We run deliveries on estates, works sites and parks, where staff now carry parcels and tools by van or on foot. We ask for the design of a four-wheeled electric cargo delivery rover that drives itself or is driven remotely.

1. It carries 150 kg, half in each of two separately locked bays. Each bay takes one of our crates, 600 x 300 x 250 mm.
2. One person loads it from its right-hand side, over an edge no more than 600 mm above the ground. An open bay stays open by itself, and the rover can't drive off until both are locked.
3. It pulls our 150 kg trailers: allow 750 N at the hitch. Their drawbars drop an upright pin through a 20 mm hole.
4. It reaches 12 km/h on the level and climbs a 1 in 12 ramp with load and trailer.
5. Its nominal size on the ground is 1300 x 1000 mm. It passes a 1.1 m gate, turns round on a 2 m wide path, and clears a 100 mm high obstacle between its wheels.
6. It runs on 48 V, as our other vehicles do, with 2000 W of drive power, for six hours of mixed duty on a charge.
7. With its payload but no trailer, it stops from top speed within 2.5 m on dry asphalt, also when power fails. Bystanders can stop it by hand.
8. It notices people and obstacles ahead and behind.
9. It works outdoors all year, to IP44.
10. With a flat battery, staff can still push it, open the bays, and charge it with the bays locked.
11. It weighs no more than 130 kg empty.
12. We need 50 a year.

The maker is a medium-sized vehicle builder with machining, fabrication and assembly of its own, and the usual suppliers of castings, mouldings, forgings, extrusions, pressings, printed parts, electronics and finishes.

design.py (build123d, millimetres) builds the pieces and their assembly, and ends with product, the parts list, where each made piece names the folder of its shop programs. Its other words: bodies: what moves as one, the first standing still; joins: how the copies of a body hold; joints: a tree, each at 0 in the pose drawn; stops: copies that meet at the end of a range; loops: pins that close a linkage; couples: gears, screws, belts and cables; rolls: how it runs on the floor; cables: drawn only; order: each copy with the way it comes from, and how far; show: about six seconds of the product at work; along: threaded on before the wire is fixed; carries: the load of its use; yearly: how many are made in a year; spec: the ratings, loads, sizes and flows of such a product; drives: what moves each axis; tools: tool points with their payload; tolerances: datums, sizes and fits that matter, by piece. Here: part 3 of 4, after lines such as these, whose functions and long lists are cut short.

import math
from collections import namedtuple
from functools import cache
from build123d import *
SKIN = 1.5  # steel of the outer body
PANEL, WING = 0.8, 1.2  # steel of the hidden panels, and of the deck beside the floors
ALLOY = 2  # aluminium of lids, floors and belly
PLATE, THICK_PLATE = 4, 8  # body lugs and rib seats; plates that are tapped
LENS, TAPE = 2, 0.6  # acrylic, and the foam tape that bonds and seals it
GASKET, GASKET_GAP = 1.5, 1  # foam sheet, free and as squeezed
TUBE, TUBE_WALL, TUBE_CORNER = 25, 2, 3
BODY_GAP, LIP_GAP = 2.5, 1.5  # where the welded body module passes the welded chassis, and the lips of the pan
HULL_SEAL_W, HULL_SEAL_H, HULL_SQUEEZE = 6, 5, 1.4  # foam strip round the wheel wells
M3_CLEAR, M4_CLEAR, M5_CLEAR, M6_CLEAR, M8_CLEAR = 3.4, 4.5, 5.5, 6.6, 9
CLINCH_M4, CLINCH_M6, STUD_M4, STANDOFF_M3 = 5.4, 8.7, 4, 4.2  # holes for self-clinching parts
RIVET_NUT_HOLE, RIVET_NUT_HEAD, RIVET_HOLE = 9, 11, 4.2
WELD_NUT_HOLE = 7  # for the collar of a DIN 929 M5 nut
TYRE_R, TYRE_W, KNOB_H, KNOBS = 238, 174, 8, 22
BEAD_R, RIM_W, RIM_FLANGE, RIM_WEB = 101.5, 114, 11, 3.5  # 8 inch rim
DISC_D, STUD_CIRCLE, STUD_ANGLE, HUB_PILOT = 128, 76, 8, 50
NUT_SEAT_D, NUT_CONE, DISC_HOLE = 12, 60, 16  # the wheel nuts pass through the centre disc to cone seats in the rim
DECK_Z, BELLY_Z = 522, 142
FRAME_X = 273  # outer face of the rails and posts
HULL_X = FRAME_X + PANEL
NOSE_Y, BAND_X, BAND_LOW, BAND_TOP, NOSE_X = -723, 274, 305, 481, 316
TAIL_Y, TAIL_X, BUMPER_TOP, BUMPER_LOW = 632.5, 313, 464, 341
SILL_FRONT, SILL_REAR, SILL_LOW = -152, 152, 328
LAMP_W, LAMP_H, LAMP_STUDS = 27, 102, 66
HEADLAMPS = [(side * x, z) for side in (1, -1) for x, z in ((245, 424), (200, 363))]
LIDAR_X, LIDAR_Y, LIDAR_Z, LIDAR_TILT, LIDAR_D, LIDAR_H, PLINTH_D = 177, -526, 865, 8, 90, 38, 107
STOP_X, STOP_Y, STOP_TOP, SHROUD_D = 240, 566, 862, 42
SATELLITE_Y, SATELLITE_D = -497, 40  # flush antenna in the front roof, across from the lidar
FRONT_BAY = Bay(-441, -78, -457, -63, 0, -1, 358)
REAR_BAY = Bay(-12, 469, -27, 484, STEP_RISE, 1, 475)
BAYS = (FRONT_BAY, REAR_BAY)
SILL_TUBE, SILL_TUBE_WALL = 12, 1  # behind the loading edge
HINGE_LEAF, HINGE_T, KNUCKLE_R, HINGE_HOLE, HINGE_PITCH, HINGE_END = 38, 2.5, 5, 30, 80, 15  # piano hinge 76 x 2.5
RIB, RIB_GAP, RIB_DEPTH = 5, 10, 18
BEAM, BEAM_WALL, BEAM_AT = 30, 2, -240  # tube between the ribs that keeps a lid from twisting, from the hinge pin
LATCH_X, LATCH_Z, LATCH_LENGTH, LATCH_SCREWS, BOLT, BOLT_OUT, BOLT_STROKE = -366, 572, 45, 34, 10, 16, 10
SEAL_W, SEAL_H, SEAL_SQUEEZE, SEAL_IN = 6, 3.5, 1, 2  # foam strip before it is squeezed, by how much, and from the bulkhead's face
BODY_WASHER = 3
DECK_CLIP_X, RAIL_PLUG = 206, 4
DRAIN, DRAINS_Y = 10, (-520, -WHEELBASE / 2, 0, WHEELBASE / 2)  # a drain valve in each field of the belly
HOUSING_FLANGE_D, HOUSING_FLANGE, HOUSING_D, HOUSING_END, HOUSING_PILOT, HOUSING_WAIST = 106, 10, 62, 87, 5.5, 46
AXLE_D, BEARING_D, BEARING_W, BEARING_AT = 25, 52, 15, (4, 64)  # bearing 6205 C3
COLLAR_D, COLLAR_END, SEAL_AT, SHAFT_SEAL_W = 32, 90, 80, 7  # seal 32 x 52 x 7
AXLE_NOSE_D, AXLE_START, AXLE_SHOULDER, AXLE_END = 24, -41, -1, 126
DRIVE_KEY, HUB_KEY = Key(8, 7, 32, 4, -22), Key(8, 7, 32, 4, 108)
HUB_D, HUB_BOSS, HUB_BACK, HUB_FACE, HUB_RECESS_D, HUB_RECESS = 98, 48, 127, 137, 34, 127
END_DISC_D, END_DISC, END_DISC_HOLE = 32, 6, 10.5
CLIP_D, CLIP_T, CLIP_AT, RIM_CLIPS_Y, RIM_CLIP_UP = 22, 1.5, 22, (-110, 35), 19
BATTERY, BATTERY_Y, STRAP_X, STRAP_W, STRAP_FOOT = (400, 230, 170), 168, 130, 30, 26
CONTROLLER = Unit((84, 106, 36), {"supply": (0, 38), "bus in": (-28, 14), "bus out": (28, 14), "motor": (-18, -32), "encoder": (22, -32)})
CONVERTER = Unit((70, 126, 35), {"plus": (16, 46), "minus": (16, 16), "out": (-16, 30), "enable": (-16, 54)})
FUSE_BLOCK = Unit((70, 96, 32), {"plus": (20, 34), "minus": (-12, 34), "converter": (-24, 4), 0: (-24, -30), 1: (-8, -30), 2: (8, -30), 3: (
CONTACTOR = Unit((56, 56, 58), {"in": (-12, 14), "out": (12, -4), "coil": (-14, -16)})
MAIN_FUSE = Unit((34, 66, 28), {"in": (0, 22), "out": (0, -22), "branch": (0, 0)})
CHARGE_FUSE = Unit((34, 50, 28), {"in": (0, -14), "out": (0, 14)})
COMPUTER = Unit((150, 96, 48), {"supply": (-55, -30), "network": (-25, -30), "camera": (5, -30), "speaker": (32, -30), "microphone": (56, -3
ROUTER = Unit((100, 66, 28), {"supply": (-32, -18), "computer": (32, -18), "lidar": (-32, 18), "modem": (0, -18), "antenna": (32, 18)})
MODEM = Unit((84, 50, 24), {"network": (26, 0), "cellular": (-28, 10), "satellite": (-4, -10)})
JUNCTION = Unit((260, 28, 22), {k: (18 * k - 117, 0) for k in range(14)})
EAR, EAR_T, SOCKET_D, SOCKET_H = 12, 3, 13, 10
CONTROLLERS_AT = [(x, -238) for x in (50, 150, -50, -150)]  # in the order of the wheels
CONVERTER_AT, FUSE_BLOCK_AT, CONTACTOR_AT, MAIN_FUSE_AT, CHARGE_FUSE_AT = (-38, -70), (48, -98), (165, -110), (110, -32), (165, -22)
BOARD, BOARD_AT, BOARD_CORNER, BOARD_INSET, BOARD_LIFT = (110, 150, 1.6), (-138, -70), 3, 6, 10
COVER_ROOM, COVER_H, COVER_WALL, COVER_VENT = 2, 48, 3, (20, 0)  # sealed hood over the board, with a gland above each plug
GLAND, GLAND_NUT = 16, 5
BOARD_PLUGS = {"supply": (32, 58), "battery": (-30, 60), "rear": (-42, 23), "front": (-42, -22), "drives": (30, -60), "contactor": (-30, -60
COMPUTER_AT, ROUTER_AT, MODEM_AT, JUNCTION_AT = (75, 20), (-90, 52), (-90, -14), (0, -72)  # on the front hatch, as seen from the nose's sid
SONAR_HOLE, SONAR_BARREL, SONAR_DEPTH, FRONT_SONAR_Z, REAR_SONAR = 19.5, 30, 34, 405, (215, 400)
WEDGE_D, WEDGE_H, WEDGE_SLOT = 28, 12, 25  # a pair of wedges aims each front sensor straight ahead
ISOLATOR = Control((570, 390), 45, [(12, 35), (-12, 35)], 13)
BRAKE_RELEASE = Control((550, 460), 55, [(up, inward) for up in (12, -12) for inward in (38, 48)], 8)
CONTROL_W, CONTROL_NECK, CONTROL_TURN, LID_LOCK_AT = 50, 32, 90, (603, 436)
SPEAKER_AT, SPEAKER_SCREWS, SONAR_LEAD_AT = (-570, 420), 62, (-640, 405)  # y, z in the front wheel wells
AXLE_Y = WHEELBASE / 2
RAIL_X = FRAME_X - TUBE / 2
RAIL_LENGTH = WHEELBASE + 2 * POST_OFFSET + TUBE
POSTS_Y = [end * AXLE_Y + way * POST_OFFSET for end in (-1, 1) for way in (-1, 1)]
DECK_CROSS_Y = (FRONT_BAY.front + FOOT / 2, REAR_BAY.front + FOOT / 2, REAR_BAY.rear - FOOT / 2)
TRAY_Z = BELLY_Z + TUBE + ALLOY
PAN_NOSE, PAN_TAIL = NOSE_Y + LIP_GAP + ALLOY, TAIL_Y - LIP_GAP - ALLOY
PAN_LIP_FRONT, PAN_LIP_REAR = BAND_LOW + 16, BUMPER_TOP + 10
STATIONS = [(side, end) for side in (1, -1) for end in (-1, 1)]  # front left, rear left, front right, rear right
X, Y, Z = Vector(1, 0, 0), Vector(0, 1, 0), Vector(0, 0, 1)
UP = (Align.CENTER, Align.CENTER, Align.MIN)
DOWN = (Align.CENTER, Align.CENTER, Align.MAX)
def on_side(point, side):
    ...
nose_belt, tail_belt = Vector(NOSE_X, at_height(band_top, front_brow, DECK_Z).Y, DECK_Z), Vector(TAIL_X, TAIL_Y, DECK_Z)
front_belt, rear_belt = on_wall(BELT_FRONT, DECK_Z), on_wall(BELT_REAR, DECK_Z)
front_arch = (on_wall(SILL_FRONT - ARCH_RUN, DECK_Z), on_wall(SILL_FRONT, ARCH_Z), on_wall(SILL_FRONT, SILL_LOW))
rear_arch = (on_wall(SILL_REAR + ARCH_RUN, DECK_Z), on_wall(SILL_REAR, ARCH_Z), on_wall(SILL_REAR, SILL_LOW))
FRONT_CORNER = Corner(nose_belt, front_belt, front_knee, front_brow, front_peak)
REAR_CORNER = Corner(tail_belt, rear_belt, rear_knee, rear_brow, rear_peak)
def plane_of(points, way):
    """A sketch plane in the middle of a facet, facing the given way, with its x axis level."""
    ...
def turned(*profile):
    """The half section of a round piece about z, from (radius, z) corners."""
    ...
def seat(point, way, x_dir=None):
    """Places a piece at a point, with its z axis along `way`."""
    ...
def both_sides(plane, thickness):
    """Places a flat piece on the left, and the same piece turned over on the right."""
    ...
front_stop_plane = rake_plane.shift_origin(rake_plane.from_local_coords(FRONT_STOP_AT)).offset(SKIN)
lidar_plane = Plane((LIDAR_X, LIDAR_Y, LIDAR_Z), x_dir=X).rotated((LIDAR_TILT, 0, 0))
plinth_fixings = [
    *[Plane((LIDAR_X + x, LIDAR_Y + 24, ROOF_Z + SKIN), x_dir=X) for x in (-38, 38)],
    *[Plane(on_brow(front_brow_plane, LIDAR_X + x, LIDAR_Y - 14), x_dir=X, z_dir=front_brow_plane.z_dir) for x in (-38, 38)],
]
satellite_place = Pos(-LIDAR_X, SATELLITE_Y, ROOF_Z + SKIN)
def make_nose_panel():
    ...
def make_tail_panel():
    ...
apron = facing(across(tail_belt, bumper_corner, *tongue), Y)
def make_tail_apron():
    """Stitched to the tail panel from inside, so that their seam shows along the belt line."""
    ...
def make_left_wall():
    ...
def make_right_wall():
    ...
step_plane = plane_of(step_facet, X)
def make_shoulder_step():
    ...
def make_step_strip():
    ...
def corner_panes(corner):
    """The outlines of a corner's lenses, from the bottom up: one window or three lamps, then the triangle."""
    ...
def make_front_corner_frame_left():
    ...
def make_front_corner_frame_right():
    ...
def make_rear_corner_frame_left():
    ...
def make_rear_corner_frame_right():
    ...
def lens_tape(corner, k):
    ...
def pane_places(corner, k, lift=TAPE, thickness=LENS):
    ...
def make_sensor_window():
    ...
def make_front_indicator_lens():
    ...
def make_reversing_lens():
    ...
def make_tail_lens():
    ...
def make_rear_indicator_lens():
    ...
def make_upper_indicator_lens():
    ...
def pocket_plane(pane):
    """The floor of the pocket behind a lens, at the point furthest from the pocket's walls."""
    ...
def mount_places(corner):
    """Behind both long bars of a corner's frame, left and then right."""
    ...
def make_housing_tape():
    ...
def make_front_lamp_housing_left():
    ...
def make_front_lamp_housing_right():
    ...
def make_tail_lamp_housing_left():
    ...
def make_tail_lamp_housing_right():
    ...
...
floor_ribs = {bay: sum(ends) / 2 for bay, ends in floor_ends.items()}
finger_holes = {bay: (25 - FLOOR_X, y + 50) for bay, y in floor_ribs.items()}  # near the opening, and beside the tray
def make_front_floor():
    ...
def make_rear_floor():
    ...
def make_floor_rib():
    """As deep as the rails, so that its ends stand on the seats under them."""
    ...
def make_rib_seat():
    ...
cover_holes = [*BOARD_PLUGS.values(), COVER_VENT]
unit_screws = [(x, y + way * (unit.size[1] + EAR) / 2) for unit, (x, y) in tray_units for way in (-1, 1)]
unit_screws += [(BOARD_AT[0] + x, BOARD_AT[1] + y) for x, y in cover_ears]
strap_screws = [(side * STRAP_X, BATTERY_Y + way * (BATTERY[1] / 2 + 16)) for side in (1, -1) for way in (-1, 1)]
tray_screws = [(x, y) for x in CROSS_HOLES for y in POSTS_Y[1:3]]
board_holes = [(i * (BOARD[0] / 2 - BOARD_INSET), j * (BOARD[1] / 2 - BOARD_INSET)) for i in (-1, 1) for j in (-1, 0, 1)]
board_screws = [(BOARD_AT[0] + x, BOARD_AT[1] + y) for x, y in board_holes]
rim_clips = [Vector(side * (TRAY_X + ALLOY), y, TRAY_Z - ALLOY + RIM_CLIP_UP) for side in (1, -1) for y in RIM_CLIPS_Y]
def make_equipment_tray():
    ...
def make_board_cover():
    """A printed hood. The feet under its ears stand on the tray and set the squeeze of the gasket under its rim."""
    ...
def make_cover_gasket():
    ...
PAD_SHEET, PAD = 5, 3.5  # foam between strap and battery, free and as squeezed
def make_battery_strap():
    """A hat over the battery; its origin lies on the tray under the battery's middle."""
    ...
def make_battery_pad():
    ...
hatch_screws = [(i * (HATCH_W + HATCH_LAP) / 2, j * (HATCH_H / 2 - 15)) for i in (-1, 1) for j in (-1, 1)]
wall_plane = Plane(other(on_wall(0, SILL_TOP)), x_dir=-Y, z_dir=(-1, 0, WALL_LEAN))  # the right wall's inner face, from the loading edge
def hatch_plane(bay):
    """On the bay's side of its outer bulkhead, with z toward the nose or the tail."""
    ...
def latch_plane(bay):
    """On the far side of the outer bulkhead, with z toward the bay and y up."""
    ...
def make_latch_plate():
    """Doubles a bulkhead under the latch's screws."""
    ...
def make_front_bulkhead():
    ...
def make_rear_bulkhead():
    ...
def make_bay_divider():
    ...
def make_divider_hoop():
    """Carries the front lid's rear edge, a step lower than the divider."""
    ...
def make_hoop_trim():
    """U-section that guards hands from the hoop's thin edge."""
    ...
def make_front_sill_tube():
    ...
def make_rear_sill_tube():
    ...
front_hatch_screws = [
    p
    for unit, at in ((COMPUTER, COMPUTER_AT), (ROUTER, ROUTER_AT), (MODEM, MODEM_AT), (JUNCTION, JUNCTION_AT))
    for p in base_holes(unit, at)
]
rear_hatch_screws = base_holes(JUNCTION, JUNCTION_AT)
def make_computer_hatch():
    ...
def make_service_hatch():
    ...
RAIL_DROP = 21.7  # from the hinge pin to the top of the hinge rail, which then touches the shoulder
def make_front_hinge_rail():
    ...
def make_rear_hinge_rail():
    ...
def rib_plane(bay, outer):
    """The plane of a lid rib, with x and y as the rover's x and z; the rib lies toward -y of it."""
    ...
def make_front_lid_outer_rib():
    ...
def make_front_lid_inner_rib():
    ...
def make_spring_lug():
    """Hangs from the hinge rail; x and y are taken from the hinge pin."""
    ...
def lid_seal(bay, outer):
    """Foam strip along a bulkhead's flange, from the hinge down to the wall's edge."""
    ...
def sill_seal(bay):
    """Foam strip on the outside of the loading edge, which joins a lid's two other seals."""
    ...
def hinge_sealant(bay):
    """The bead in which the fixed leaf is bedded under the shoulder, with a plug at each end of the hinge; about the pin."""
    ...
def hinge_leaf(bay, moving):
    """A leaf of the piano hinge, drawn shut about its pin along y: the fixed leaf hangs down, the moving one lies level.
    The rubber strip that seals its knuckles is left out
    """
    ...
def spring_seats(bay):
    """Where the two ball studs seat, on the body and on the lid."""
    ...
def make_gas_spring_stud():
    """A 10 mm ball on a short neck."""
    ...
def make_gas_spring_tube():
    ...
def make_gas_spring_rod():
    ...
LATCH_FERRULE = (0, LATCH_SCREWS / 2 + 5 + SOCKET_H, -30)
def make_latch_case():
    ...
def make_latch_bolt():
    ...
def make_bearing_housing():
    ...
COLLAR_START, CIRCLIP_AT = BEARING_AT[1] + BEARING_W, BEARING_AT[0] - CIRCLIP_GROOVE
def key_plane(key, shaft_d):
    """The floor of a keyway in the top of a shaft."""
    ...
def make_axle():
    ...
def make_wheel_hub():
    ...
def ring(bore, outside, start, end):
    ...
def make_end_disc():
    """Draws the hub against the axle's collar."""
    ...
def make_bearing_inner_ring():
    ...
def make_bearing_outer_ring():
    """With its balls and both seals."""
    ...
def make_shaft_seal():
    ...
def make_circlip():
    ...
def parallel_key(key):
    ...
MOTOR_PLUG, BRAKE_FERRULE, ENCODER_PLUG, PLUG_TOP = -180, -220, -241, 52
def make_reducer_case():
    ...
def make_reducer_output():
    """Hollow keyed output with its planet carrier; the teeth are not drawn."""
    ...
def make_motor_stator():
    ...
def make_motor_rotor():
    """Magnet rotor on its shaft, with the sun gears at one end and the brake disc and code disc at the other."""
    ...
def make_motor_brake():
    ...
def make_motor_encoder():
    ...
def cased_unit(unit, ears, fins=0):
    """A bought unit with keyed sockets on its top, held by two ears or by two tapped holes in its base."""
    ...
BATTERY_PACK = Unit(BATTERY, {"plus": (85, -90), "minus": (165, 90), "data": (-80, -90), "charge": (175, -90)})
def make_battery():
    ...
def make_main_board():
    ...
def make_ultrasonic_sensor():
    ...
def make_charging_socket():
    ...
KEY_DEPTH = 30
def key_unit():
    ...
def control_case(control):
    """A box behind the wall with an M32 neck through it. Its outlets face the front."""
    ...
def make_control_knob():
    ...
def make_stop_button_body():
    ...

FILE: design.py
def make_stop_button_head():
    with BuildPart() as head:
        revolve(turned((0, -1), (9, -1), (9, 2), (7, 2), (7, 20), (12, 20), (15, 28), (15, 39), (0, 39)), Axis.Z)
        fillet(head.edges().sort_by(Axis.Z)[-1], 3)
    return head.part


def make_stop_button_contacts():
    with BuildPart() as block:
        with Locations((0, 0, -17)):
            Box(38, 24, 30, align=DOWN)
            Hole(10, 5)
    return block.part


def stub_unit(d, height):
    """A potted unit that is bonded into a pocket, with its lead through the pocket's floor."""
    with BuildPart() as unit:
        Cylinder(d / 2, height, align=UP)
        fillet(unit.edges().sort_by(Axis.Z)[-1], 2)
        Cylinder(4, 8, align=DOWN)
    return unit.part


SATELLITE_DEPTH = 16


def make_satellite_antenna():
    """Hangs level in the roof on its thin rim."""
    rim, body = SATELLITE_D / 2 + 3, SATELLITE_D / 2
    with BuildPart() as antenna:
        revolve(turned(
            (0, 1), (rim - 2, 1), (rim, 0.3), (rim, 0), (body, 0), (body, -11), (4, -11), (4, -SATELLITE_DEPTH), (0, -SATELLITE_DEPTH),
        ), Axis.Z)
    return antenna.part


def make_camera():
    """Its origin lies on the plinth's front, with z looking ahead."""
    with BuildPart() as camera:
        with Locations((0, 0, -0.5)):
            Cylinder(CAMERA_D / 2, 10, align=DOWN)
        with Locations((0, 0, -10.5)):
            Box(16, 14, 10, align=DOWN)
    return camera.part


def make_loudspeaker():
    with BuildPart() as speaker:
        with BuildSketch():
            RectangleRounded(78, 78, 10)
            with GridLocations(SPEAKER_SCREWS, SPEAKER_SCREWS, 2, 2):
                Circle(M4_CLEAR / 2, mode=Mode.SUBTRACT)
        extrude(amount=-3)
        revolve(turned((0, -3), (35, -3), (22, -20), (26, -20), (26, -34), (0, -34)), Axis.Z)
        revolve(turned((0, 0), (33, 0), (10, -15), (0, -11)), Axis.Z, mode=Mode.SUBTRACT)
    return speaker.part


def grommet(hole, bore):
    r, lip = hole / 2, hole / 2 + 2
    with BuildPart() as piece:
        revolve(
            turned((bore / 2, 2), (lip, 2), (lip, 0), (r, 0), (r, -PANEL), (r + 0.7, -PANEL), (r - 0.5, -PANEL - 3), (bore / 2, -PANEL - 3)), Axis.Z,
        )
    return piece.part


def rubber_plug(hole):
    """Snaps into the aluminium sheet that lies under z = 0."""
    r = hole / 2
    with BuildPart() as plug:
        revolve(turned((0, 1), (r + 1.5, 1), (r + 2.5, 0), (r, 0), (r, -ALLOY), (r + 0.7, -ALLOY), (r - 0.5, -ALLOY - 3), (0, -ALLOY - 3)), Axis.Z)
    return plug.part


def make_drain_valve():
    with BuildPart() as valve:
        add(rubber_plug(DRAIN))
        with Locations((0, 0, 1)):
            Hole(DRAIN / 2 - 2, 4)
            Box(0.8, DRAIN - 4, 2 * ALLOY + 3, align=DOWN, mode=Mode.SUBTRACT)  # its lips let water out, and no wire in
    return valve.part


GLAND_H = 25


def make_cable_gland():
    with BuildPart() as gland:
        with BuildSketch():
            RegularPolygon(9.5, 6, major_radius=False)
        extrude(amount=3.5)
        revolve(turned(
            (0, -8), (GLAND / 2, -8), (GLAND / 2, 3.5), (7.6, 3.5), (7.6, 5.5), (10.6, 5.5), (10.6, 19), (10, 20), (7.6, GLAND_H), (0, GLAND_H),
        ), Axis.Z)
        Hole(5)
    return gland.part


def make_cover_vent():
    with BuildPart() as vent:
        add(screw(GLAND, 8, 19, 7, "hex"))
        Cylinder(5, 8, align=DOWN, mode=Mode.SUBTRACT)
    return vent.part


def make_microphone():
    with BuildPart() as capsule:
        Cylinder(4, 2, align=UP)
        Cylinder(4, 12, align=DOWN)
    return capsule.part


# ---------------------------------------------------------------- Fasteners, to their standards' sizes
def screw(d, length, head_d, head_h, kind):
    """kind: "cap" ISO 4762, "button" ISO 7380 or "hex" ISO 4017 (head_d across the flats)."""
    with BuildPart() as piece:
        if kind == "button":
            revolve(
                turned((0, 0), (head_d / 2, 0), (head_d / 2, 0.15 * head_h), (0.42 * head_d, 0.55 * head_h), (0.22 * head_d, head_h), (0, head_h)),
                Axis.Z,
            )
        else:
            with BuildSketch():
                RegularPolygon(head_d / 2, 6, major_radius=False) if kind == "hex" else Circle(head_d / 2)
            extrude(amount=head_h)
        Cylinder(d / 2, length, align=DOWN)
        if kind != "hex":
            with BuildSketch(Plane.XY.offset(head_h)):
                RegularPolygon((0.4 if kind == "cap" else 0.31) * d, 6, major_radius=False)
            extrude(amount=-0.55 * head_h, mode=Mode.SUBTRACT)
    return piece.part


def nut(d, flats, height, collar=0):
    """A hexagon nut; with a collar, a nylon-insert nut."""
    with BuildPart() as piece:
        with BuildSketch():
            RegularPolygon(flats / 2, 6, major_radius=False)
        extrude(amount=height)
        if collar:
            Cylinder(0.47 * flats, height + collar, align=UP)
        Hole(d / 2)
    return piece.part


WHEEL_NUT_THREAD = (-2, 13)


def make_wheel_nut():
    """A closed M8 nut, 13 across the flats; its origin lies on the rim's face, in the mouth of the cone seat."""
    slope, (low, high) = math.tan(math.radians(NUT_CONE / 2)), WHEEL_NUT_THREAD
    cone_top = (6.5 - NUT_SEAT_D / 2) / slope
    with BuildPart() as dome:
        revolve(turned((0, low), (NUT_SEAT_D / 2 + low * slope, low), (6.5, cone_top), (6.15, cone_top), (6.15, high + 5), (0, high + 5)), Axis.Z)
        fillet(dome.edges().sort_by(Axis.Z)[-1], 6)
        with BuildSketch(Plane.XY.offset(cone_top)):
            RegularPolygon(6.5, 6, major_radius=False)
        extrude(amount=9)
        Hole(4, high)
    return dome.part


def make_weld_nut():
    with BuildPart() as piece:  # DIN 929 M5
        add(nut(5, 10, 4))
        add(ring(5, WELD_NUT_HOLE - 0.1, -0.7, 0))
    return piece.part


def clinch_nut(d, shank, body, height):
    with BuildPart() as piece:
        revolve(turned((d / 2, -0.9), (shank / 2, -0.9), (shank / 2, 0), (body / 2, 0), (body / 2, height), (d / 2, height)), Axis.Z)
    return piece.part


def make_clinch_stud():
    with BuildPart() as stud:
        Cylinder(STUD_M4 / 2, 12, align=UP)
    return stud.part


def make_rivet_nut():
    """As set: its countersunk head lies flush with the tube, and its bulge grips the wall."""
    r = RIVET_NUT_HOLE / 2
    with BuildPart() as piece:
        revolve(turned(
            (3.6, 0), (RIVET_NUT_HEAD / 2, 0), (r, r - RIVET_NUT_HEAD / 2), (r, -TUBE_WALL), (r + 1.5, -TUBE_WALL), (r + 1.5, -TUBE_WALL - 1.6),
            (r, -TUBE_WALL - 2), (r, -12), (3, -12), (3, -5), (3.6, -5),
        ), Axis.Z)
    return piece.part


def make_cable_clip():
    """P-clip; its origin lies under the rivet, and the cables run along y."""
    with BuildPart() as clip:
        with Locations((-7, 0, 0)):
            Box(CLIP_AT + 7, 15, CLIP_T, align=(Align.MIN, Align.CENTER, Align.MIN))
        with Locations((CLIP_AT, 0, CLIP_D / 2 + CLIP_T)):
            Cylinder(CLIP_D / 2 + CLIP_T - 0.1, 15, rotation=(90, 0, 0))
            Cylinder(CLIP_D / 2 - 0.1, 15, rotation=(90, 0, 0), mode=Mode.SUBTRACT)
        Hole(M4_CLEAR / 2)
    return clip.part


def blind_rivet(grip):
    with BuildPart() as rivet:
        revolve(turned(
            (1.2, 1.4), (2.7, 1.2), (4.2, 0.5), (4.2, 0), (2, 0), (2, -grip), (2.9, -grip), (2.9, -grip - 1.8), (2.1, -grip - 4), (1.2, -grip - 4),
        ), Axis.Z)
    return rivet.part


# ---------------------------------------------------------------- Places
def at_stations(*places):
    """The same places on each of the four drives."""
    return [station(*s) * place for s in STATIONS for place in places or [Location()]]


def level(places, z, way):
    return [seat((x, y, z), Z * way, X) for x, y in places]


def on_plane(plane, places, z=0, turned_over=False):
    return [Location(plane) * Location((x, y, z), (180 * turned_over, 0, 0)) for x, y in places]


def pockets(corner, k):
    plane = pocket_plane(corner_panes(corner)[k])
    return [Plane(on_side(plane.origin, side), z_dir=on_side(plane.z_dir, side)) for side in (1, -1)]


def spring_places(bay):
    """The gas spring's rod on the body, and its tube on the lid."""
    low, high = spring_seats(bay)
    return [seat(point, Y * -bay.outward, high - low) for point in (low, high)]


here = Location()
low_z, deck_tube_z = BELLY_Z + TUBE / 2, DECK_Z - TUBE / 2
board_z = TRAY_Z - ALLOY + BOARD_LIFT
stop_place = Pos(STOP_X, STOP_Y, STOP_FLOOR)
stop_places = [stop_place, Location(front_stop_plane)]
camera_place = seat((LIDAR_X, LIDAR_Y - PLINTH_D / 2, CAMERA_Z), -Y, X)
headlamp_places = [seat((x, NOSE_Y - SKIN - GASKET_GAP, z), -Y, X) for x, z in HEADLAMPS]
headlamp_studs = [seat((x, NOSE_Y, z + way * LAMP_STUDS / 2), Y) for x, z in HEADLAMPS for way in (-1, 1)]
sonar_planes = [
    *[Plane(on_side(front_sonar - Y * (WEDGE_STACK - WEDGE_H), side), x_dir=X * side, z_dir=-Y) for side in (1, -1)],
    *[Plane(p, z_dir=Y) for p in rear_sonars],
]
wedge_places = [Location(plane) * back for plane in sonar_planes[:2] for back in (here, Location((0, 0, -WEDGE_STACK), (0, 180, 0)))]
control_planes = [Plane((FRAME_X - SKIN, *control.at), x_dir=Y, z_dir=X) for control in (ISOLATOR, BRAKE_RELEASE)]
lid_lock_plane = Plane((HULL_X, *LID_LOCK_AT), x_dir=Y, z_dir=X)
speaker_plane = Plane((-FRAME_X, *SPEAKER_AT), x_dir=-Y, z_dir=-X)
microphone_plane = Plane((HULL_X, *SPEAKER_AT), z_dir=X)
speaker_screws = [(i * SPEAKER_SCREWS / 2, j * SPEAKER_SCREWS / 2) for i in (-1, 1) for j in (-1, 1)]
front_hatch, rear_hatch = hatch_plane(FRONT_BAY), hatch_plane(REAR_BAY)
hinge_studs = [hinge_pin(bay) + Vector(-HINGE_HOLE, y, KNUCKLE_R) for bay in BAYS for y in hinge_holes(bay)]
spring_nut_places = [seat(spring_seats(bay)[1] + Y * (bay.outward * RIB), Y * bay.outward) for bay in BAYS]
lug_places = [seat(hinge_pin(bay, spring_seats(bay)[0].Y + THICK_PLATE * (bay.outward > 0)), -Y, X) for bay in BAYS]
panel_nut_places = [
    seat(p.origin - p.z_dir * t, -p.z_dir)
    for p, t in zip([*sonar_planes, *inlet_planes, lid_lock_plane], [WEDGE_STACK] * 2 + [2 * ALLOY] * 4 + [PANEL + SKIN])
]
sill_places = [seat(wall_plane.from_local_coords((-(bay.front + bay.rear) / 2, -SILL_TUBE / 2, -SILL_TUBE / 2)), Y, wall_plane.z_dir) for bay in BAYS]
beam_places = [laid(hinge_pin(bay) + Vector(BEAM_AT, 0, KNUCKLE_R - BEAM / 2), Y, -Z) for bay in BAYS]
board_plane, cover_plane = Plane((*BOARD_AT, board_z + BOARD[2])), Plane((*BOARD_AT, TRAY_Z))
wing_seal_places = [
    Pos(side * (FRAME_X + 18), y, DECK_Z) for y in (nose_belt.Y + HULL_SEAL_H / 2, TAIL_Y - HULL_SEAL_H / 2 + SEAL_SQUEEZE) for side in (1, -1)
]
lip_seal_places = [seat((0, y + way * ALLOY, top - 4), Y * way, X) for y, way, top in ((PAN_NOSE, -1, PAN_LIP_FRONT), (PAN_TAIL, 1, PAN_LIP_REAR))]
floor_seal_places = [seat((0, y, DECK_Z - 11), Y * way, X) for bay in BAYS for y, way in zip(floor_ends[bay], (-1, 1))]
rail_ends = [seat((side * RAIL_X, way * RAIL_LENGTH / 2, z), Y * way, X) for way in (-1, 1) for z in (low_z, deck_tube_z) for side in (1, -1)]
post_clips = [Vector(side * (FRAME_X - TUBE), y, (DECK_Z + BELLY_Z) / 2) for side, posts in ((1, POSTS_Y[2:]), (-1, POSTS_Y)) for y in posts]
clip_places = [seat(p, X * math.copysign(1, p.X * way), Z) for way, clips in ((1, rim_clips), (-1, post_clips)) for p in clips]
deck_clips = [Vector(side * DECK_CLIP_X, y, DECK_Z - TUBE) for side, members in ((1, DECK_CROSS_Y[1:]), (-1, DECK_CROSS_Y)) for y in members]
clip_places += [seat(p, -Z, X * math.copysign(1, p.X)) for p in deck_clips]
amber_pockets = [*pockets(FRONT_CORNER, 1), *pockets(REAR_CORNER, 2), *pockets(REAR_CORNER, 3)]


# ---------------------------------------------------------------- Harness
def lead(d, finish, *corners, bend=3.3):
    """A cable in straight runs between corners, each corner rounded to `bend` diameters."""
    corners = [Vector(c) for c in corners]
    ways = [(b - a).normalized() for a, b in zip(corners, corners[1:])]
    through = [(corners[0], ways[0])]
    for corner, before, after in zip(corners[1:], ways, ways[1:]):
        back = bend * d * math.tan(math.radians(before.get_angle(after) / 2))
        through += [(corner - before * back, before), (corner + after * back, after)] if back > 0.5 else [(corner, before)]
    return {"d": d, "finish": finish, "through": [["chassis", list(p), list(way)] for p, way in [*through, (corners[-1], ways[-1])]]}


def tray_socket(unit, at, name):
    x, y = unit.sockets[name]
    return Vector(at[0] + x, at[1] + y, TRAY_Z + unit.size[2] + SOCKET_H)


def board_plug(name):
    return Vector(BOARD_AT[0] + BOARD_PLUGS[name][0], BOARD_AT[1] + BOARD_PLUGS[name][1], board_z + BOARD[2])

def hatch_socket(plane, unit, at, name):
    x, y = unit.sockets[name]
    return plane.from_local_coords((at[0] + x, at[1] + y, unit.size[2] + SOCKET_H))


def above(point, z):
    return Vector(point.X, point.Y, z)


def back_of(plane, depth):
    """Where the lead leaves a unit that faces along the plane's z, and that way."""
    return plane.origin - plane.z_dir * depth, plane.z_dir


def bridge(d, finish, a, b, z):
    """From one upright socket over to another."""
    return lead(d, finish, a, above(a, z), above(b, z), b)


def through_clips(side, lane, first, last):
    """Corners of a run along the tray's rim from y = first, and up through the clips on the rear posts to y = last."""
    out, up = LANES[lane]
    low, high = rim_clips[0] + Vector(CLIP_D / 2 + CLIP_T + out, 0, CLIP_AT + up), post_clips[0] + Vector(out - CLIP_D / 2 - CLIP_T, 0, CLIP_AT + up)
    return [Vector(side * p.X, y, p.Z) for p, y in ((low, first), (low, 110), (high, POSTS_Y[2] - 35), (high, last))]


def outlets(control):
    y, z = control.at
    return [Vector(FRAME_X - SKIN - inward, y - CONTROL_W / 2 - SOCKET_H, z + up) for up, inward in control.outlets]


def release_cables():
    """Bowden cables, from the brake release to each brake and from the lids' lock to each latch; the long ones run in the clips under the deck."""
    bowden = lambda d, *corners: lead(d, GREY, *corners, bend=8)
    lane_x, lane_z = DECK_CLIP_X + CLIP_AT, DECK_Z - TUBE - CLIP_D / 2 - CLIP_T
    cables = []
    for (end, side), start in zip([(end, side) for end in (-1, 1) for side in (1, -1)], outlets(BRAKE_RELEASE)):
        brake = Vector(side * (FRAME_X + BRAKE_FERRULE), end * AXLE_Y, TYRE_R + PLUG_TOP)
        if end < 0:
            run = [start - Y * 12, *[Vector(lane_x + 5 * side, y, lane_z) for y in (DECK_CROSS_Y[2] + 18, -120)]]
        else:
            run = [Vector(start.X, AXLE_Y - 8 * side, start.Z)]
        cables.append(bowden(5, start, *run, above(brake, run[-1].Z), brake))
    back = back_of(lid_lock_plane, KEY_DEPTH)[0]
    for bay, run in zip(BAYS, ([(-lane_x, back.Y + 3.5, lane_z), (-lane_x, -540, lane_z)], [(-lane_x, back.Y - 3.5, back.Z)])):
        start, latch = back - Y * (3.5 * bay.outward), latch_plane(bay).from_local_coords(LATCH_FERRULE)
        cables.append(bowden(4, start, start - X * 40, *run, (-lane_x, 550 * bay.outward, 670), above(latch, 670), latch))
    return cables


def tray_cables():
    battery = lambda name: tray_socket(BATTERY_PACK, (0, BATTERY_Y), name)
    fuse = lambda name: tray_socket(MAIN_FUSE, MAIN_FUSE_AT, name)
    block = lambda name: tray_socket(FUSE_BLOCK, FUSE_BLOCK_AT, name)
    contactor = lambda name: tray_socket(CONTACTOR, CONTACTOR_AT, name)
    converter = lambda name: tray_socket(CONVERTER, CONVERTER_AT, name)
    driver = lambda k, name: tray_socket(CONTROLLER, CONTROLLERS_AT[k], name)
    charge_fuse = lambda name: tray_socket(CHARGE_FUSE, CHARGE_FUSE_AT, name)
    enable, (key, key_way), (charge, charge_way) = converter("enable"), back_of(inlet_planes[1], KEY_DEPTH), back_of(inlet_planes[0], 24)
    charge_run = through_clips(1, "trunk", 20, 500)
    cables = [
        bridge(8, RED, battery("plus"), fuse("in"), 385),
        bridge(8, RED, fuse("out"), contactor("in"), 275),
        bridge(8, RED, contactor("out"), block("plus"), 295),
        *[
            lead(8, BLACK, start, (start.X, end.Y, start.Z), above(end, start.Z), end)
            for start, end in zip(outlets(ISOLATOR), (battery("minus"), block("minus")))
        ],
        bridge(3, RED, fuse("branch"), converter("plus"), 315),
        bridge(3, BLACK, block("converter"), converter("minus"), 240),
        bridge(7, RED, converter("out"), board_plug("supply"), 270),
        bridge(5, GREY, board_plug("battery"), battery("data"), 370),
        bridge(5, GREY, board_plug("contactor"), contactor("coil"), 330),
        lead(3, BLACK, enable, above(enable, 232), (-10, 8, 232), (205, 8, 232), *through_clips(1, "key", 14, 500), key - key_way * 30, key),
        bridge(7, ORANGE, charge_fuse("out"), battery("charge"), 385),
        lead(
            7, ORANGE, charge_fuse("in"), above(charge_fuse("in"), 245), (charge_run[0].X, -25, 245), *charge_run, (180, 545, 350),
            charge - charge_way * 40, charge,
        ),
        bridge(5, VIOLET, board_plug("drives"), driver(3, "bus in"), 262),
        *[bridge(5, VIOLET, driver(a, "bus out"), driver(b, "bus in"), 236) for a, b in ((3, 2), (2, 0), (0, 1))],
        *[bridge(8, ORANGE, block(fuse_way), driver(k, "supply"), z) for fuse_way, k, z in ((0, 3, 270), (1, 2, 255), (2, 0, 255), (3, 1, 255))],
    ]
    for k, (side, end) in enumerate(STATIONS):
        for d, finish, name, plug, z in ((9, ORANGE, "motor", MOTOR_PLUG, 345), (5, GREY, "encoder", ENCODER_PLUG, 325)):
            start, motor = driver(k, name), Vector(side * (FRAME_X + plug), end * AXLE_Y, TYRE_R + PLUG_TOP)
            if end < 0:
                cables.append(bridge(d, finish, start, motor, z))
            else:
                run, rise = through_clips(side, name, -140, POSTS_Y[2] + 35), 262 + 16 * (name == "encoder")
                cables.append(lead(d, finish, start, above(start, rise), (run[0].X, -215, rise - 14), *run, above(motor, run[-1].Z), motor))
    return cables


def fan_out(bay, k, d, end, way, *between):
    """From the bay's junction block to the back of a lamp, latch or sensor that faces `way`. It hangs in a loop, so that the hatch can be drawn out."""
    plane = hatch_plane(bay)
    start = hatch_socket(plane, JUNCTION, JUNCTION_AT, k)
    loop = [above(start + plane.z_dir * out, min(DECK_Z + 12, end.Z + 30)) for out in (24, 60)]
    return lead(d, BLACK, start, start + plane.z_dir * 24, *loop, *between, end - way * 24, end)


def service_loop(start, y, height, aside):
    """Corners of a lead that leaves a hatch and turns back on itself, so that the hatch can be drawn out."""
    turn = Vector(start.X, y, start.Z)
    return [start, turn, turn + Z * height, turn + Vector(aside, 0, height), turn + X * aside]


def hatch_link(d, finish, a, b, y):
    return lead(d, finish, a, (a.X, y, a.Z), (b.X, y, b.Z), b)


def body_cables():
    front = lambda unit, at, name: hatch_socket(front_hatch, unit, at, name)
    trunks = [hatch_socket(hatch_plane(bay), JUNCTION, JUNCTION_AT, 7) for bay in BAYS]
    lidar, camera = lidar_plane.from_local_coords((0, -14, -8)), camera_place.position + Y * 20.5
    speaker, microphone = back_of(speaker_plane, 34)[0], back_of(microphone_plane, 12)[0]
    stop, satellite = stop_place.position - Z * 47, satellite_place.position - Z * SATELLITE_DEPTH
    rear_run = through_clips(-1, "trunk", 0, 515)[2:]
    front_run = [Vector(rear_run[-1].X, y, rear_run[-1].Z) for y in (POSTS_Y[1] + 40, -520)]
    cables = [
        *[
            lead(
                9, BLACK, board_plug(name), above(board_plug(name), 285), over_rim, *run, (trunk.X - 70, y, run[-1].Z),
                *reversed(service_loop(trunk, y, 80, -70)),
            )
            for name, over_rim, run, trunk, y in (
                ("front", (-232, -160, 305), front_run, trunks[0], -590), ("rear", (-228, 20, 305), rear_run, trunks[1], 570),
            )
        ],
        *[fan_out(FRONT_BAY, k, 4, place.position + Y * 8, -Y) for k, place in zip((11, 10, 2, 3), headlamp_places)],
        *[fan_out(FRONT_BAY, k, 3, *back_of(plane, 8), (plane.origin.X * 0.8, -520, 680)) for k, plane in zip((13, 1), pockets(FRONT_CORNER, 1))],
        *[
            fan_out(REAR_BAY, k, 3, *back_of(plane, 8), (plane.origin.X * 0.7, 530, min(plane.origin.Z, 700)))
            for row, ways in enumerate(((0, 12), (1, 11), (2, 10), (3, 9)))
            for k, plane in zip(ways, pockets(REAR_CORNER, row))
        ],
        fan_out(FRONT_BAY, 0, 4, *back_of(latch_plane(FRONT_BAY), LATCH_LENGTH + 6)),
        fan_out(REAR_BAY, 13, 3, latch_plane(REAR_BAY).origin + Y * (LATCH_LENGTH + 6), Vector(0, -0.5, 0), (LATCH_X + 60, 533, LATCH_Z - 20)),
        *[fan_out(REAR_BAY, k, 4, *back_of(plane, SONAR_DEPTH)) for k, plane in zip((5, 8), sonar_planes[2:])],
        fan_out(REAR_BAY, 6, 3, *back_of(control_planes[1], BRAKE_RELEASE.depth)),
        fan_out(REAR_BAY, 4, 5, stop, Z),
        fan_out(FRONT_BAY, 12, 5, *back_of(front_stop_plane, 47)),
        hatch_link(5, RED, front(JUNCTION, JUNCTION_AT, 8), front(COMPUTER, COMPUTER_AT, "supply"), -522),
        hatch_link(4, RED, front(JUNCTION, JUNCTION_AT, 5), front(ROUTER, ROUTER_AT, "supply"), -512),
        hatch_link(5, BLUE, front(COMPUTER, COMPUTER_AT, "network"), front(ROUTER, ROUTER_AT, "computer"), -530),
        hatch_link(4, BLUE, front(MODEM, MODEM_AT, "network"), front(ROUTER, ROUTER_AT, "modem"), -500),
    ]
    for k, side, plane in zip((9, 4), (1, -1), sonar_planes):
        start, (end, _) = hatch_socket(front_hatch, JUNCTION, JUNCTION_AT, k), back_of(plane, SONAR_DEPTH)
        loop = service_loop(start, -542, 70, side * 30)
        cables.append(lead(4, BLACK, *loop, above(loop[-1], 480), (side * 235, *SONAR_LEAD_AT), (end.X, *SONAR_LEAD_AT), end))
    windows = [[plane.origin - plane.z_dir * 32, plane.origin - plane.z_dir * 8] for plane in pockets(FRONT_CORNER, 0)]
    for d, finish, start, loop, corners in (
        (5, BLUE, front(ROUTER, ROUTER_AT, "lidar"), (-550, -90, 40), [lidar - lidar_plane.z_dir * 70, lidar]),
        (3, BLACK, front(COMPUTER, COMPUTER_AT, "camera"), (-536, -70, 24), [camera + Vector(12, 12, -50), camera + Vector(12, 12, 0), camera]),
        (3, BLACK, front(COMPUTER, COMPUTER_AT, "speaker"), (-536, 70, -24), [speaker + X * 24, speaker]),
        (3, BLACK, front(COMPUTER, COMPUTER_AT, "microphone"), (-548, 70, 24), [microphone - X * 24, microphone]),
        (3, BLACK, front(MODEM, MODEM_AT, "satellite"), (-570, -70, -24), [satellite - Z * 40, satellite]),
        (3, BLACK, front(MODEM, MODEM_AT, "cellular"), (-578, -70, -24), windows[1]),
        (3, BLACK, front(ROUTER, ROUTER_AT, "antenna"), (-562, -70, 24), windows[0]),
    ):
        cables.append(lead(d, finish, *service_loop(start, *loop), *corners))
    return cables


LANES = {"motor": (-4.3, -4.3), "encoder": (-6, 4.5), "trunk": (4.3, 4.3), "key": (5, -5)}  # outward and up from the middle of a clip
RED, BLACK, ORANGE, GREY, BLUE, VIOLET = (f"{colour} plastic" for colour in ("red", "black", "orange", "grey", "blue", "#6a3d9a"))


def copies(piece, places):
    return [place * piece for place in places]


if __name__ == "__main__":
    rail, cross_member, liner_left, liner_right = make_rail(), make_cross_member(), make_arch_liner_left(), make_arch_liner_right()
    frame_screw, small_screw, cover_screw = screw(6, 16, 10.5, 3.3, "button"), screw(4, 8, 7.6, 2.2, "button"), screw(4, 12, 7.6, 2.2, "button")
    small_nut, stud, stud_ball, puck, led = nut(4, 7, 3.2, 1.8), make_clinch_stud(), make_gas_spring_stud(), stub_unit(50, 11), stub_unit(24, 6)
    about_turn, knob, spring_rod, spring_tube = Rot(0, 0, 180), make_control_knob(), make_gas_spring_rod(), make_gas_spring_tube()
    assembly = Compound(children=[
        *copies(rail, [laid((side * RAIL_X, 0, z), Y, up) for z, up in ((low_z, -Z), (deck_tube_z, Z)) for side in (1, -1)]),  # Rail
        *copies(cross_member, [laid((0, y, low_z), X, up) for y, up in zip(POSTS_Y, (-Z, Z, Z))]),  # Cross member
        *copies(make_deck_cross_member(), [laid((0, y, deck_tube_z), X, -Z) for y in DECK_CROSS_Y]),  # Deck cross member
        laid((0, POSTS_Y[3], low_z), X, -Z) * make_tow_cross_member(),  # Tow cross member-1
        *copies(make_post(), [laid((side * RAIL_X, y, (DECK_Z + BELLY_Z) / 2), Z, X * -side) for side in (1, -1) for y in POSTS_Y]),  # Post
        *copies(make_outrigger(), [laid((side * (FRAME_X + OUTRIGGER_LENGTH / 2), DECK_CROSS_Y[1], deck_tube_z - WING), X, -Z) for side in (1, -1)]),  # Outrigger
        *copies(make_drive_plate(), at_stations()),  # Drive plate
        Location(well_plane) * make_front_well_left(),  # Front well left-1
        both_sides(well_plane, PANEL)[1] * make_front_well_right(),  # Front well right-1
        Location(well_plane) * make_rear_well_left(),  # Rear well left-1
        both_sides(well_plane, PANEL)[1] * make_rear_well_right(),  # Rear well right-1
        Location(well_plane) * make_service_plate(),  # Service plate-1
        *copies(make_rib_seat(), level([(side * (FLOOR_X + 3), y) for side in (1, -1) for y in floor_ribs.values()], DECK_Z - TUBE, -1)),  # Rib seat
        *copies(make_rail_plug(), rail_ends),  # Rail plug
        *copies(make_front_well_seal(), both_sides(well_plane.offset(-HULL_SEAL_W), HULL_SEAL_W)),  # Front well seal
        *copies(make_rear_well_seal(), both_sides(well_plane.offset(-HULL_SEAL_W), HULL_SEAL_W)),  # Rear well seal
        *copies(arch_seal(front_belt, front_arch), both_sides(belt_plane.offset(SKIN - SEAL_W), SEAL_W)),  # Front arch seal
        *copies(arch_seal(rear_belt, rear_arch), both_sides(belt_plane.offset(SKIN - SEAL_W), SEAL_W)),  # Rear arch seal
        *copies(foam_strip(36, HULL_SEAL_H, SEAL_H), wing_seal_places),  # Wing seal
        *copies(make_slope_seal(), both_sides(sill_slope_plane.offset(-SEAL_SQUEEZE), SEAL_H)),  # Slope seal
        *copies(liner_left, [Pos(0, SILL_FRONT), Pos(0, SILL_REAR) * about_turn]),  # Arch liner left
        *copies(liner_right, [Pos(0, SILL_FRONT), Pos(0, SILL_REAR) * about_turn]),  # Arch liner right
        here * make_deck_wing_left(),  # Deck wing left-1
        here * make_deck_wing_right(),  # Deck wing right-1
        *copies(make_body_lug(), [Location((x, y, WING_Z - PLATE), (0, 0, 180 * (x < 0))) for x, y in body_screws]),  # Body lug
        here * make_front_flare_left(),  # Front flare left-1
        here * make_front_flare_right(),  # Front flare right-1
        here * make_rear_flare_left(),  # Rear flare left-1
        here * make_rear_flare_right(),  # Rear flare right-1
        here * make_corner_cap_left(),  # Corner cap left-1
        here * make_corner_cap_right(),  # Corner cap right-1
        *copies(make_front_gusset(), both_sides(plane_of(front_gusset, X), SKIN)),  # Front gusset
        *copies(make_rear_gusset(), both_sides(plane_of(rear_gusset, Y), SKIN)),  # Rear gusset
        *copies(make_rivet_nut(), level(pan_screws + tow_screws, BELLY_Z, -1) + level(tray_screws, BELLY_Z + TUBE, 1) + level(floor_screws, DECK_Z, 1)),  # Rivet nut
        here * make_belly_pan(),  # Belly pan-1
        *copies(foam_strip(2 * (FRAME_X - HULL_SEAL_W) - 1, SEAL_W, LIP_GAP + 0.7), lip_seal_places),  # Lip seal
        *copies(make_drain_valve(), level([(0, y) for y in DRAINS_Y], BELLY_Z, 1)),  # Drain valve
        Location(chin_plane) * make_chin_band(),  # Chin band-1
        here * make_rear_bumper(),  # Rear bumper-1
        *copies(stud, on_plane(chin_plane, TRIM_STUDS, ALLOY, True) + on_plane(heel_plane, TRIM_STUDS, ALLOY, True)),  # Trim stud
        *copies(small_nut, on_plane(chin_plane, TRIM_STUDS, -ALLOY, True) + on_plane(heel_plane, TRIM_STUDS, -ALLOY, True)),  # Trim nut
        *copies(frame_screw, level(pan_screws, BELLY_Z - ALLOY, -1)),  # Pan screw, thread lock
        Pos(0, POSTS_Y[3], BELLY_Z - ALLOY - TOW_PLATE) * make_tow_eye(),  # Tow eye-1
        *copies(screw(6, 20, 10, 6, "cap"), level(tow_screws, BELLY_Z - ALLOY - TOW_PLATE, -1)),  # Tow screw, thread lock
        here * make_front_floor(),  # Front floor-1
        here * make_rear_floor(),  # Rear floor-1
        *copies(make_floor_rib(), [laid((0, y, deck_tube_z), X, Z) for y in floor_ribs.values()]),  # Floor rib
        *copies(foam_strip(2 * FLOOR_X - 8, 10, FLOOR_GAP + 1), floor_seal_places),  # Floor seal
        *copies(rubber_plug(FINGER_HOLE), level(finger_holes.values(), DECK_Z + ALLOY, 1)),  # Floor plug
        *copies(frame_screw, level(floor_screws, DECK_Z + ALLOY, 1)),  # Floor screw, thread lock
        *copies(make_reducer_case(), at_stations()),  # Reducer case
        *copies(make_reducer_output(), at_stations()),  # Reducer output
        *copies(make_motor_stator(), at_stations()),  # Motor stator
        *copies(make_motor_rotor(), at_stations()),  # Motor rotor
        *copies(make_motor_brake(), at_stations()),  # Motor brake
        *copies(make_motor_encoder(), at_stations()),  # Motor encoder
        *copies(make_bearing_housing(), at_stations()),  # Bearing housing
        *copies(screw(6, 16, 10, 6, "cap"), at_stations(*drive_screws(HOUSING_FLANGE, 0))),  # Housing screw, thread lock
        *copies(screw(6, 25, 10, 6, "cap"), at_stations(*drive_screws(HOUSING_FLANGE, 45))),  # Reducer screw, thread lock
        *copies(make_bearing_outer_ring(), at_stations(*[Pos(0, 0, z) for z in BEARING_AT])),  # Bearing outer ring
        *copies(make_bearing_inner_ring(), at_stations(*[Pos(0, 0, z) for z in BEARING_AT])),  # Bearing inner ring
        *copies(make_shaft_seal(), at_stations(Pos(0, 0, SEAL_AT))),  # Shaft seal
        *copies(make_axle(), at_stations()),  # Axle
        *copies(make_circlip(), at_stations(Pos(0, 0, CIRCLIP_AT))),  # Circlip
        *copies(parallel_key(DRIVE_KEY), at_stations(Location(key_plane(DRIVE_KEY, AXLE_NOSE_D)))),  # Drive key
        *copies(parallel_key(HUB_KEY), at_stations(Location(key_plane(HUB_KEY, AXLE_D)))),  # Hub key
        *copies(make_wheel_hub(), at_stations()),  # Wheel hub
        *copies(make_end_disc(), at_stations(Pos(0, 0, HUB_RECESS))),  # End disc
        *copies(screw(10, 25, 16, 6.4, "hex"), at_stations(Pos(0, 0, HUB_RECESS + END_DISC))),  # Hub screw, thread lock
        *copies(screw(8, 25, 13, 8, "cap"), at_stations(*[p * Rot(180, 0, 0) for p in wheel_studs(HUB_BACK)])),  # Wheel stud, thread lock
        *copies(make_rim(), at_stations()),  # Rim
        *copies(make_tyre(), at_stations()),  # Tyre
        *copies(ring(DISC_D - 28, DISC_D - 4, 0, TAPE), at_stations(Pos(0, 0, HUB_FACE + RIM_WEB))),  # Disc tape
        *copies(make_centre_disc(), at_stations(Pos(0, 0, HUB_FACE + RIM_WEB + TAPE))),  # Centre disc
        *copies(make_wheel_nut(), at_stations(*wheel_studs(HUB_FACE + RIM_WEB))),  # Wheel nut, thread lock
        here * make_equipment_tray(),  # Equipment tray-1
        *copies(frame_screw, level(tray_screws, TRAY_Z, 1)),  # Tray screw, thread lock
        *copies(clinch_nut(6, CLINCH_M6, 11, 4), level(strap_screws, TRAY_Z - ALLOY, -1) + spring_nut_places),  # Clinch nut M6
        *copies(clinch_nut(4, CLINCH_M4, 7.9, 2), level(unit_screws, TRAY_Z - ALLOY, -1)),  # Clinch nut M4
        *copies(ring(3, STANDOFF_M3, 0, BOARD_LIFT), level(board_screws, TRAY_Z - ALLOY, 1)),  # Standoff
        Pos(0, BATTERY_Y, TRAY_Z) * make_battery(),  # Battery-1
        *copies(make_battery_pad(), [Pos(side * STRAP_X, BATTERY_Y, TRAY_Z + BATTERY[2] + PAD - PAD_SHEET) for side in (1, -1)]),  # Battery pad
        *copies(make_battery_strap(), [Pos(side * STRAP_X, BATTERY_Y, TRAY_Z) for side in (1, -1)]),  # Battery strap
        *copies(screw(6, 10, 10.5, 3.3, "button"), level(strap_screws, TRAY_Z + ALLOY, 1)),  # Strap screw, thread lock
        *copies(cased_unit(CONTROLLER, True, 5), level(CONTROLLERS_AT, TRAY_Z, 1)),  # Motor controller
        Pos(*CONVERTER_AT, TRAY_Z) * cased_unit(CONVERTER, True, 5),  # Voltage converter-1
        Pos(*FUSE_BLOCK_AT, TRAY_Z) * cased_unit(FUSE_BLOCK, True),  # Fuse block-1
        Pos(*CONTACTOR_AT, TRAY_Z) * cased_unit(CONTACTOR, True),  # Contactor-1
        Pos(*MAIN_FUSE_AT, TRAY_Z) * cased_unit(MAIN_FUSE, True),  # Main fuse-1
        Pos(*CHARGE_FUSE_AT, TRAY_Z) * cased_unit(CHARGE_FUSE, True),  # Charge fuse-1
        *copies(small_screw, level(unit_screws, TRAY_Z + EAR_T, 1)),  # Unit screw, thread lock
        Pos(*BOARD_AT, board_z) * make_main_board(),  # Main board-1
        *copies(screw(3, 6, 5.7, 1.65, "button"), on_plane(board_plane, board_holes)),  # Board screw, thread lock
        Location(cover_plane) * make_board_cover(),  # Board cover-1
        Location(cover_plane) * make_cover_gasket(),  # Cover gasket-1
        *copies(make_cable_gland(), on_plane(cover_plane, BOARD_PLUGS.values(), COVER_H)),  # Cable gland
        on_plane(cover_plane, [COVER_VENT], COVER_H)[0] * make_cover_vent(),  # Cover vent-1
        *copies(nut(GLAND, 22, GLAND_NUT), on_plane(cover_plane, cover_holes, COVER_H - COVER_WALL, True)),  # Gland nut
        Location(control_planes[0]) * control_case(ISOLATOR),  # Isolator case-1
        Location(control_planes[0]) * knob,  # Isolator knob-1
        Location(control_planes[1]) * control_case(BRAKE_RELEASE),  # Brake release case-1
        Location(control_planes[1]) * knob,  # Brake release knob-1
        *copies(nut(CONTROL_NECK, 41, 6), [Location(plane.offset(SKIN + PANEL)) for plane in control_planes]),  # Control nut
        Location(lid_lock_plane) * key_unit(),  # Lid lock-1
        *copies(make_cable_clip(), clip_places),  # Cable clip
        *copies(blind_rivet(CLIP_T + TUBE_WALL), [place * Pos(0, 0, CLIP_T) for place in clip_places]),  # Clip rivet
        Location(speaker_plane) * make_loudspeaker(),  # Loudspeaker-1
        *copies(cover_screw, on_plane(speaker_plane, speaker_screws, PANEL)),  # Speaker screw
        *copies(small_nut, on_plane(speaker_plane, speaker_screws, -3, True)),  # Speaker nut
        Location(microphone_plane) * grommet(MICROPHONE_HOLE, 8),  # Microphone grommet-1
        Location(microphone_plane) * make_microphone(),  # Microphone-1
        *copies(grommet(GROMMET_HOLE, 4), [seat((side * (HULL_X), *SONAR_LEAD_AT), X * side) for side in (1, -1)]),  # Lead grommet
        *copies(make_ultrasonic_sensor(), map(Location, sonar_planes)),  # Ultrasonic sensor
        *copies(make_sensor_wedge(), wedge_places),  # Sensor wedge
        *copies(nut(19, 22, 2.5), panel_nut_places),  # Panel nut
        here * make_nose_panel(),  # Nose panel-1
        here * make_tail_panel(),  # Tail panel-1
        Location(plane_of(apron, Y)) * make_tail_apron(),  # Tail apron-1
        here * make_left_wall(),  # Left wall-1
        here * make_right_wall(),  # Right wall-1
        Location(step_plane) * make_shoulder_step(),  # Shoulder step-1
        here * make_step_strip(),  # Step strip-1
        here * make_front_corner_frame_left(),  # Front corner frame left-1
        here * make_front_corner_frame_right(),  # Front corner frame right-1
        here * make_rear_corner_frame_left(),  # Rear corner frame left-1
        here * make_rear_corner_frame_right(),  # Rear corner frame right-1
        here * make_front_bulkhead(),  # Front bulkhead-1
        here * make_divider_hoop(),  # Divider hoop-1
        here * make_hoop_trim(),  # Hoop trim-1
        here * make_bay_divider(),  # Bay divider-1
        here * make_rear_bulkhead(),  # Rear bulkhead-1
        laid(hinge_pin(FRONT_BAY) + Vector(KNUCKLE_R + TUBE / 2, 0, -RAIL_DROP - TUBE / 2), Y, Z) * make_front_hinge_rail(),  # Front hinge rail-1
        laid(hinge_pin(REAR_BAY) + Vector(KNUCKLE_R + TUBE / 2, 0, -RAIL_DROP - TUBE / 2), Y, Z) * make_rear_hinge_rail(),  # Rear hinge rail-1
        *copies(make_spring_lug(), lug_places),  # Spring lug
        sill_places[0] * make_front_sill_tube(),  # Front sill tube-1
        sill_places[1] * make_rear_sill_tube(),  # Rear sill tube-1
        *copies(make_latch_plate(), [Location(latch_plane(bay).offset(PANEL)) for bay in BAYS]),  # Latch plate
        *copies(make_weld_nut(), on_plane(front_hatch, hatch_screws, PANEL) + on_plane(rear_hatch, hatch_screws, PANEL)),  # Weld nut
        *copies(make_foot_plate(), level(body_screws, DECK_Z + PANEL, 1)),  # Foot plate

        *copies(make_guide_pin(), level(guide_pins, DECK_Z + PANEL, 1)),  # Guide pin
        *copies(ring(6.4, 17, 0, BODY_WASHER), level(body_screws, WING_Z - PLATE, -1)),  # Body washer
        *copies(frame_screw, level(body_screws, WING_Z - PLATE - BODY_WASHER, -1)),  # Body screw, thread lock
        *copies(make_sensor_window(), pane_places(FRONT_CORNER, 0)),  # Sensor window
        *copies(make_front_indicator_lens(), pane_places(FRONT_CORNER, 1)),  # Front indicator lens
        *copies(make_reversing_lens(), pane_places(REAR_CORNER, 0)),  # Reversing lens
        *copies(make_tail_lens(), pane_places(REAR_CORNER, 1)),  # Tail lens
        *copies(make_rear_indicator_lens(), pane_places(REAR_CORNER, 2)),  # Rear indicator lens
        *copies(make_upper_indicator_lens(), pane_places(REAR_CORNER, 3)),  # Upper indicator lens
        *copies(lens_tape(FRONT_CORNER, 0), pane_places(FRONT_CORNER, 0, 0, TAPE)),  # Sensor window tape
        *copies(lens_tape(FRONT_CORNER, 1), pane_places(FRONT_CORNER, 1, 0, TAPE)),  # Front indicator lens tape
        *copies(lens_tape(REAR_CORNER, 0), pane_places(REAR_CORNER, 0, 0, TAPE)),  # Reversing lens tape
        *copies(lens_tape(REAR_CORNER, 1), pane_places(REAR_CORNER, 1, 0, TAPE)),  # Tail lens tape
        *copies(lens_tape(REAR_CORNER, 2), pane_places(REAR_CORNER, 2, 0, TAPE)),  # Rear indicator lens tape
        *copies(lens_tape(REAR_CORNER, 3), pane_places(REAR_CORNER, 3, 0, TAPE)),  # Upper indicator lens tape
        *copies(make_housing_tape(), mount_places(FRONT_CORNER) + mount_places(REAR_CORNER)),  # Housing tape
        here * make_front_lamp_housing_left(),  # Front lamp housing left-1
        here * make_front_lamp_housing_right(),  # Front lamp housing right-1
        here * make_tail_lamp_housing_left(),  # Tail lamp housing left-1
        here * make_tail_lamp_housing_right(),  # Tail lamp housing right-1
        *copies(led, map(Location, amber_pockets)),  # Indicator LED
        *copies(led, map(Location, pockets(REAR_CORNER, 1))),  # Tail LED
        *copies(led, map(Location, pockets(REAR_CORNER, 0))),  # Reversing LED
        Location(pockets(FRONT_CORNER, 0)[0]) * puck,  # Wi-Fi antenna-1
        satellite_place * make_satellite_antenna(),  # Satellite antenna-1
        Location(pockets(FRONT_CORNER, 0)[1]) * puck,  # Cellular antenna-1
        *copies(make_headlamp_body(), headlamp_places),  # Headlamp body
        *copies(make_headlamp_lens(), headlamp_places),  # Headlamp lens
        *copies(make_headlamp_gasket(), headlamp_places),  # Headlamp gasket
        *copies(stud, [place * Pos(0, 0, -SKIN - GASKET_GAP - 1) for place in headlamp_studs]),  # Headlamp stud
        *copies(ring(4.3, 12, 0, 1), headlamp_studs),  # Headlamp washer
        *copies(small_nut, [place * Pos(0, 0, 1) for place in headlamp_studs]),  # Headlamp nut
        here * make_plinth_gasket(),  # Plinth gasket-1
        here * make_lidar_plinth(),  # Lidar plinth-1
        *copies(ring(4, INSERT_M4[0], -INSERT_M4[1], 0), [seat(p.origin, -p.z_dir) for p in plinth_fixings]),  # Plinth insert
        *copies(small_screw, [seat(p.origin - p.z_dir * SKIN, -p.z_dir) for p in plinth_fixings]),  # Plinth screw, thread lock
        Location(lidar_plane) * make_lidar(),  # Lidar-1
        *copies(cover_screw, on_plane(lidar_plane, LIDAR_SCREWS, -PLINTH_DECK, True)),  # Lidar screw, nylon patch
        camera_place * make_camera(),  # Camera-1
        here * make_stop_shroud(),  # Stop shroud-1
        *copies(make_stop_button_body(), stop_places),  # Emergency stop button body
        *copies(make_stop_button_head(), stop_places),  # Emergency stop button head
        *copies(ring(22, 29, -9, -3), [stop_place, Location(front_stop_plane.offset(3 - SKIN))]),  # Emergency stop button nut
        *copies(make_stop_button_contacts(), stop_places),  # Emergency stop button contacts
        Location(front_hatch) * make_computer_hatch(),  # Computer hatch-1
        Location(rear_hatch) * make_service_hatch(),  # Service hatch-1
        *copies(screw(5, 10, 9.5, 2.75, "button"), on_plane(front_hatch, hatch_screws, -ALLOY, True) + on_plane(rear_hatch, hatch_screws, -ALLOY, True)),  # Hatch screw, thread lock
        on_plane(front_hatch, [COMPUTER_AT])[0] * cased_unit(COMPUTER, False, 7),  # Computer-1
        on_plane(front_hatch, [ROUTER_AT])[0] * cased_unit(ROUTER, False),  # Router-1
        on_plane(front_hatch, [MODEM_AT])[0] * cased_unit(MODEM, False),  # Modem-1
        *copies(cased_unit(JUNCTION, False), on_plane(front_hatch, [JUNCTION_AT]) + on_plane(rear_hatch, [JUNCTION_AT])),  # Junction block
        *copies(small_screw, on_plane(front_hatch, front_hatch_screws, -ALLOY, True) + on_plane(rear_hatch, rear_hatch_screws, -ALLOY, True)),  # Base screw, thread lock
        Location(inlet_planes[0]) * make_charging_socket(),  # Charging socket-1
        Location(inlet_planes[1]) * key_unit(),  # Key switch-1
        *copies(make_latch_case(), [Location(latch_plane(bay)) for bay in BAYS]),  # Latch case
        *copies(make_latch_bolt(), [Location(latch_plane(bay)) for bay in BAYS]),  # Latch bolt
        *copies(small_screw, [p for bay in BAYS for p in on_plane(latch_plane(bay), [(0, -LATCH_SCREWS / 2), (0, LATCH_SCREWS / 2)], PANEL + SKIN)]),  # Latch screw, thread lock
        here * lid_seal(FRONT_BAY, True),  # Front lid outer seal-1
        here * lid_seal(FRONT_BAY, False),  # Front lid inner seal-1
        here * lid_seal(REAR_BAY, True),  # Rear lid outer seal-1
        here * lid_seal(REAR_BAY, False),  # Rear lid inner seal-1
        here * sill_seal(FRONT_BAY),  # Front sill seal-1
        here * sill_seal(REAR_BAY),  # Rear sill seal-1
        Pos(hinge_pin(FRONT_BAY)) * hinge_sealant(FRONT_BAY),  # Front hinge sealant-1
        Pos(hinge_pin(REAR_BAY)) * hinge_sealant(REAR_BAY),  # Rear hinge sealant-1
        Pos(hinge_pin(FRONT_BAY)) * hinge_leaf(FRONT_BAY, False),  # Front hinge fixed leaf-1
        Pos(hinge_pin(FRONT_BAY)) * hinge_leaf(FRONT_BAY, True),  # Front hinge moving leaf-1
        Pos(hinge_pin(REAR_BAY)) * hinge_leaf(REAR_BAY, False),  # Rear hinge fixed leaf-1
        Pos(hinge_pin(REAR_BAY)) * hinge_leaf(REAR_BAY, True),  # Rear hinge moving leaf-1
        *copies(blind_rivet(HINGE_T + TUBE_WALL), [seat(hinge_pin(bay) + Vector(KNUCKLE_R - HINGE_T, y, -HINGE_HOLE), -X) for bay in BAYS for y in hinge_holes(bay)]),  # Hinge rivet
        here * make_front_lid(),  # Front lid-1
        here * make_rear_lid(),  # Rear lid-1
        Location(rib_plane(FRONT_BAY, True)) * make_front_lid_outer_rib(),  # Front lid outer rib-1
        Location(rib_plane(FRONT_BAY, False)) * make_front_lid_inner_rib(),  # Front lid inner rib-1
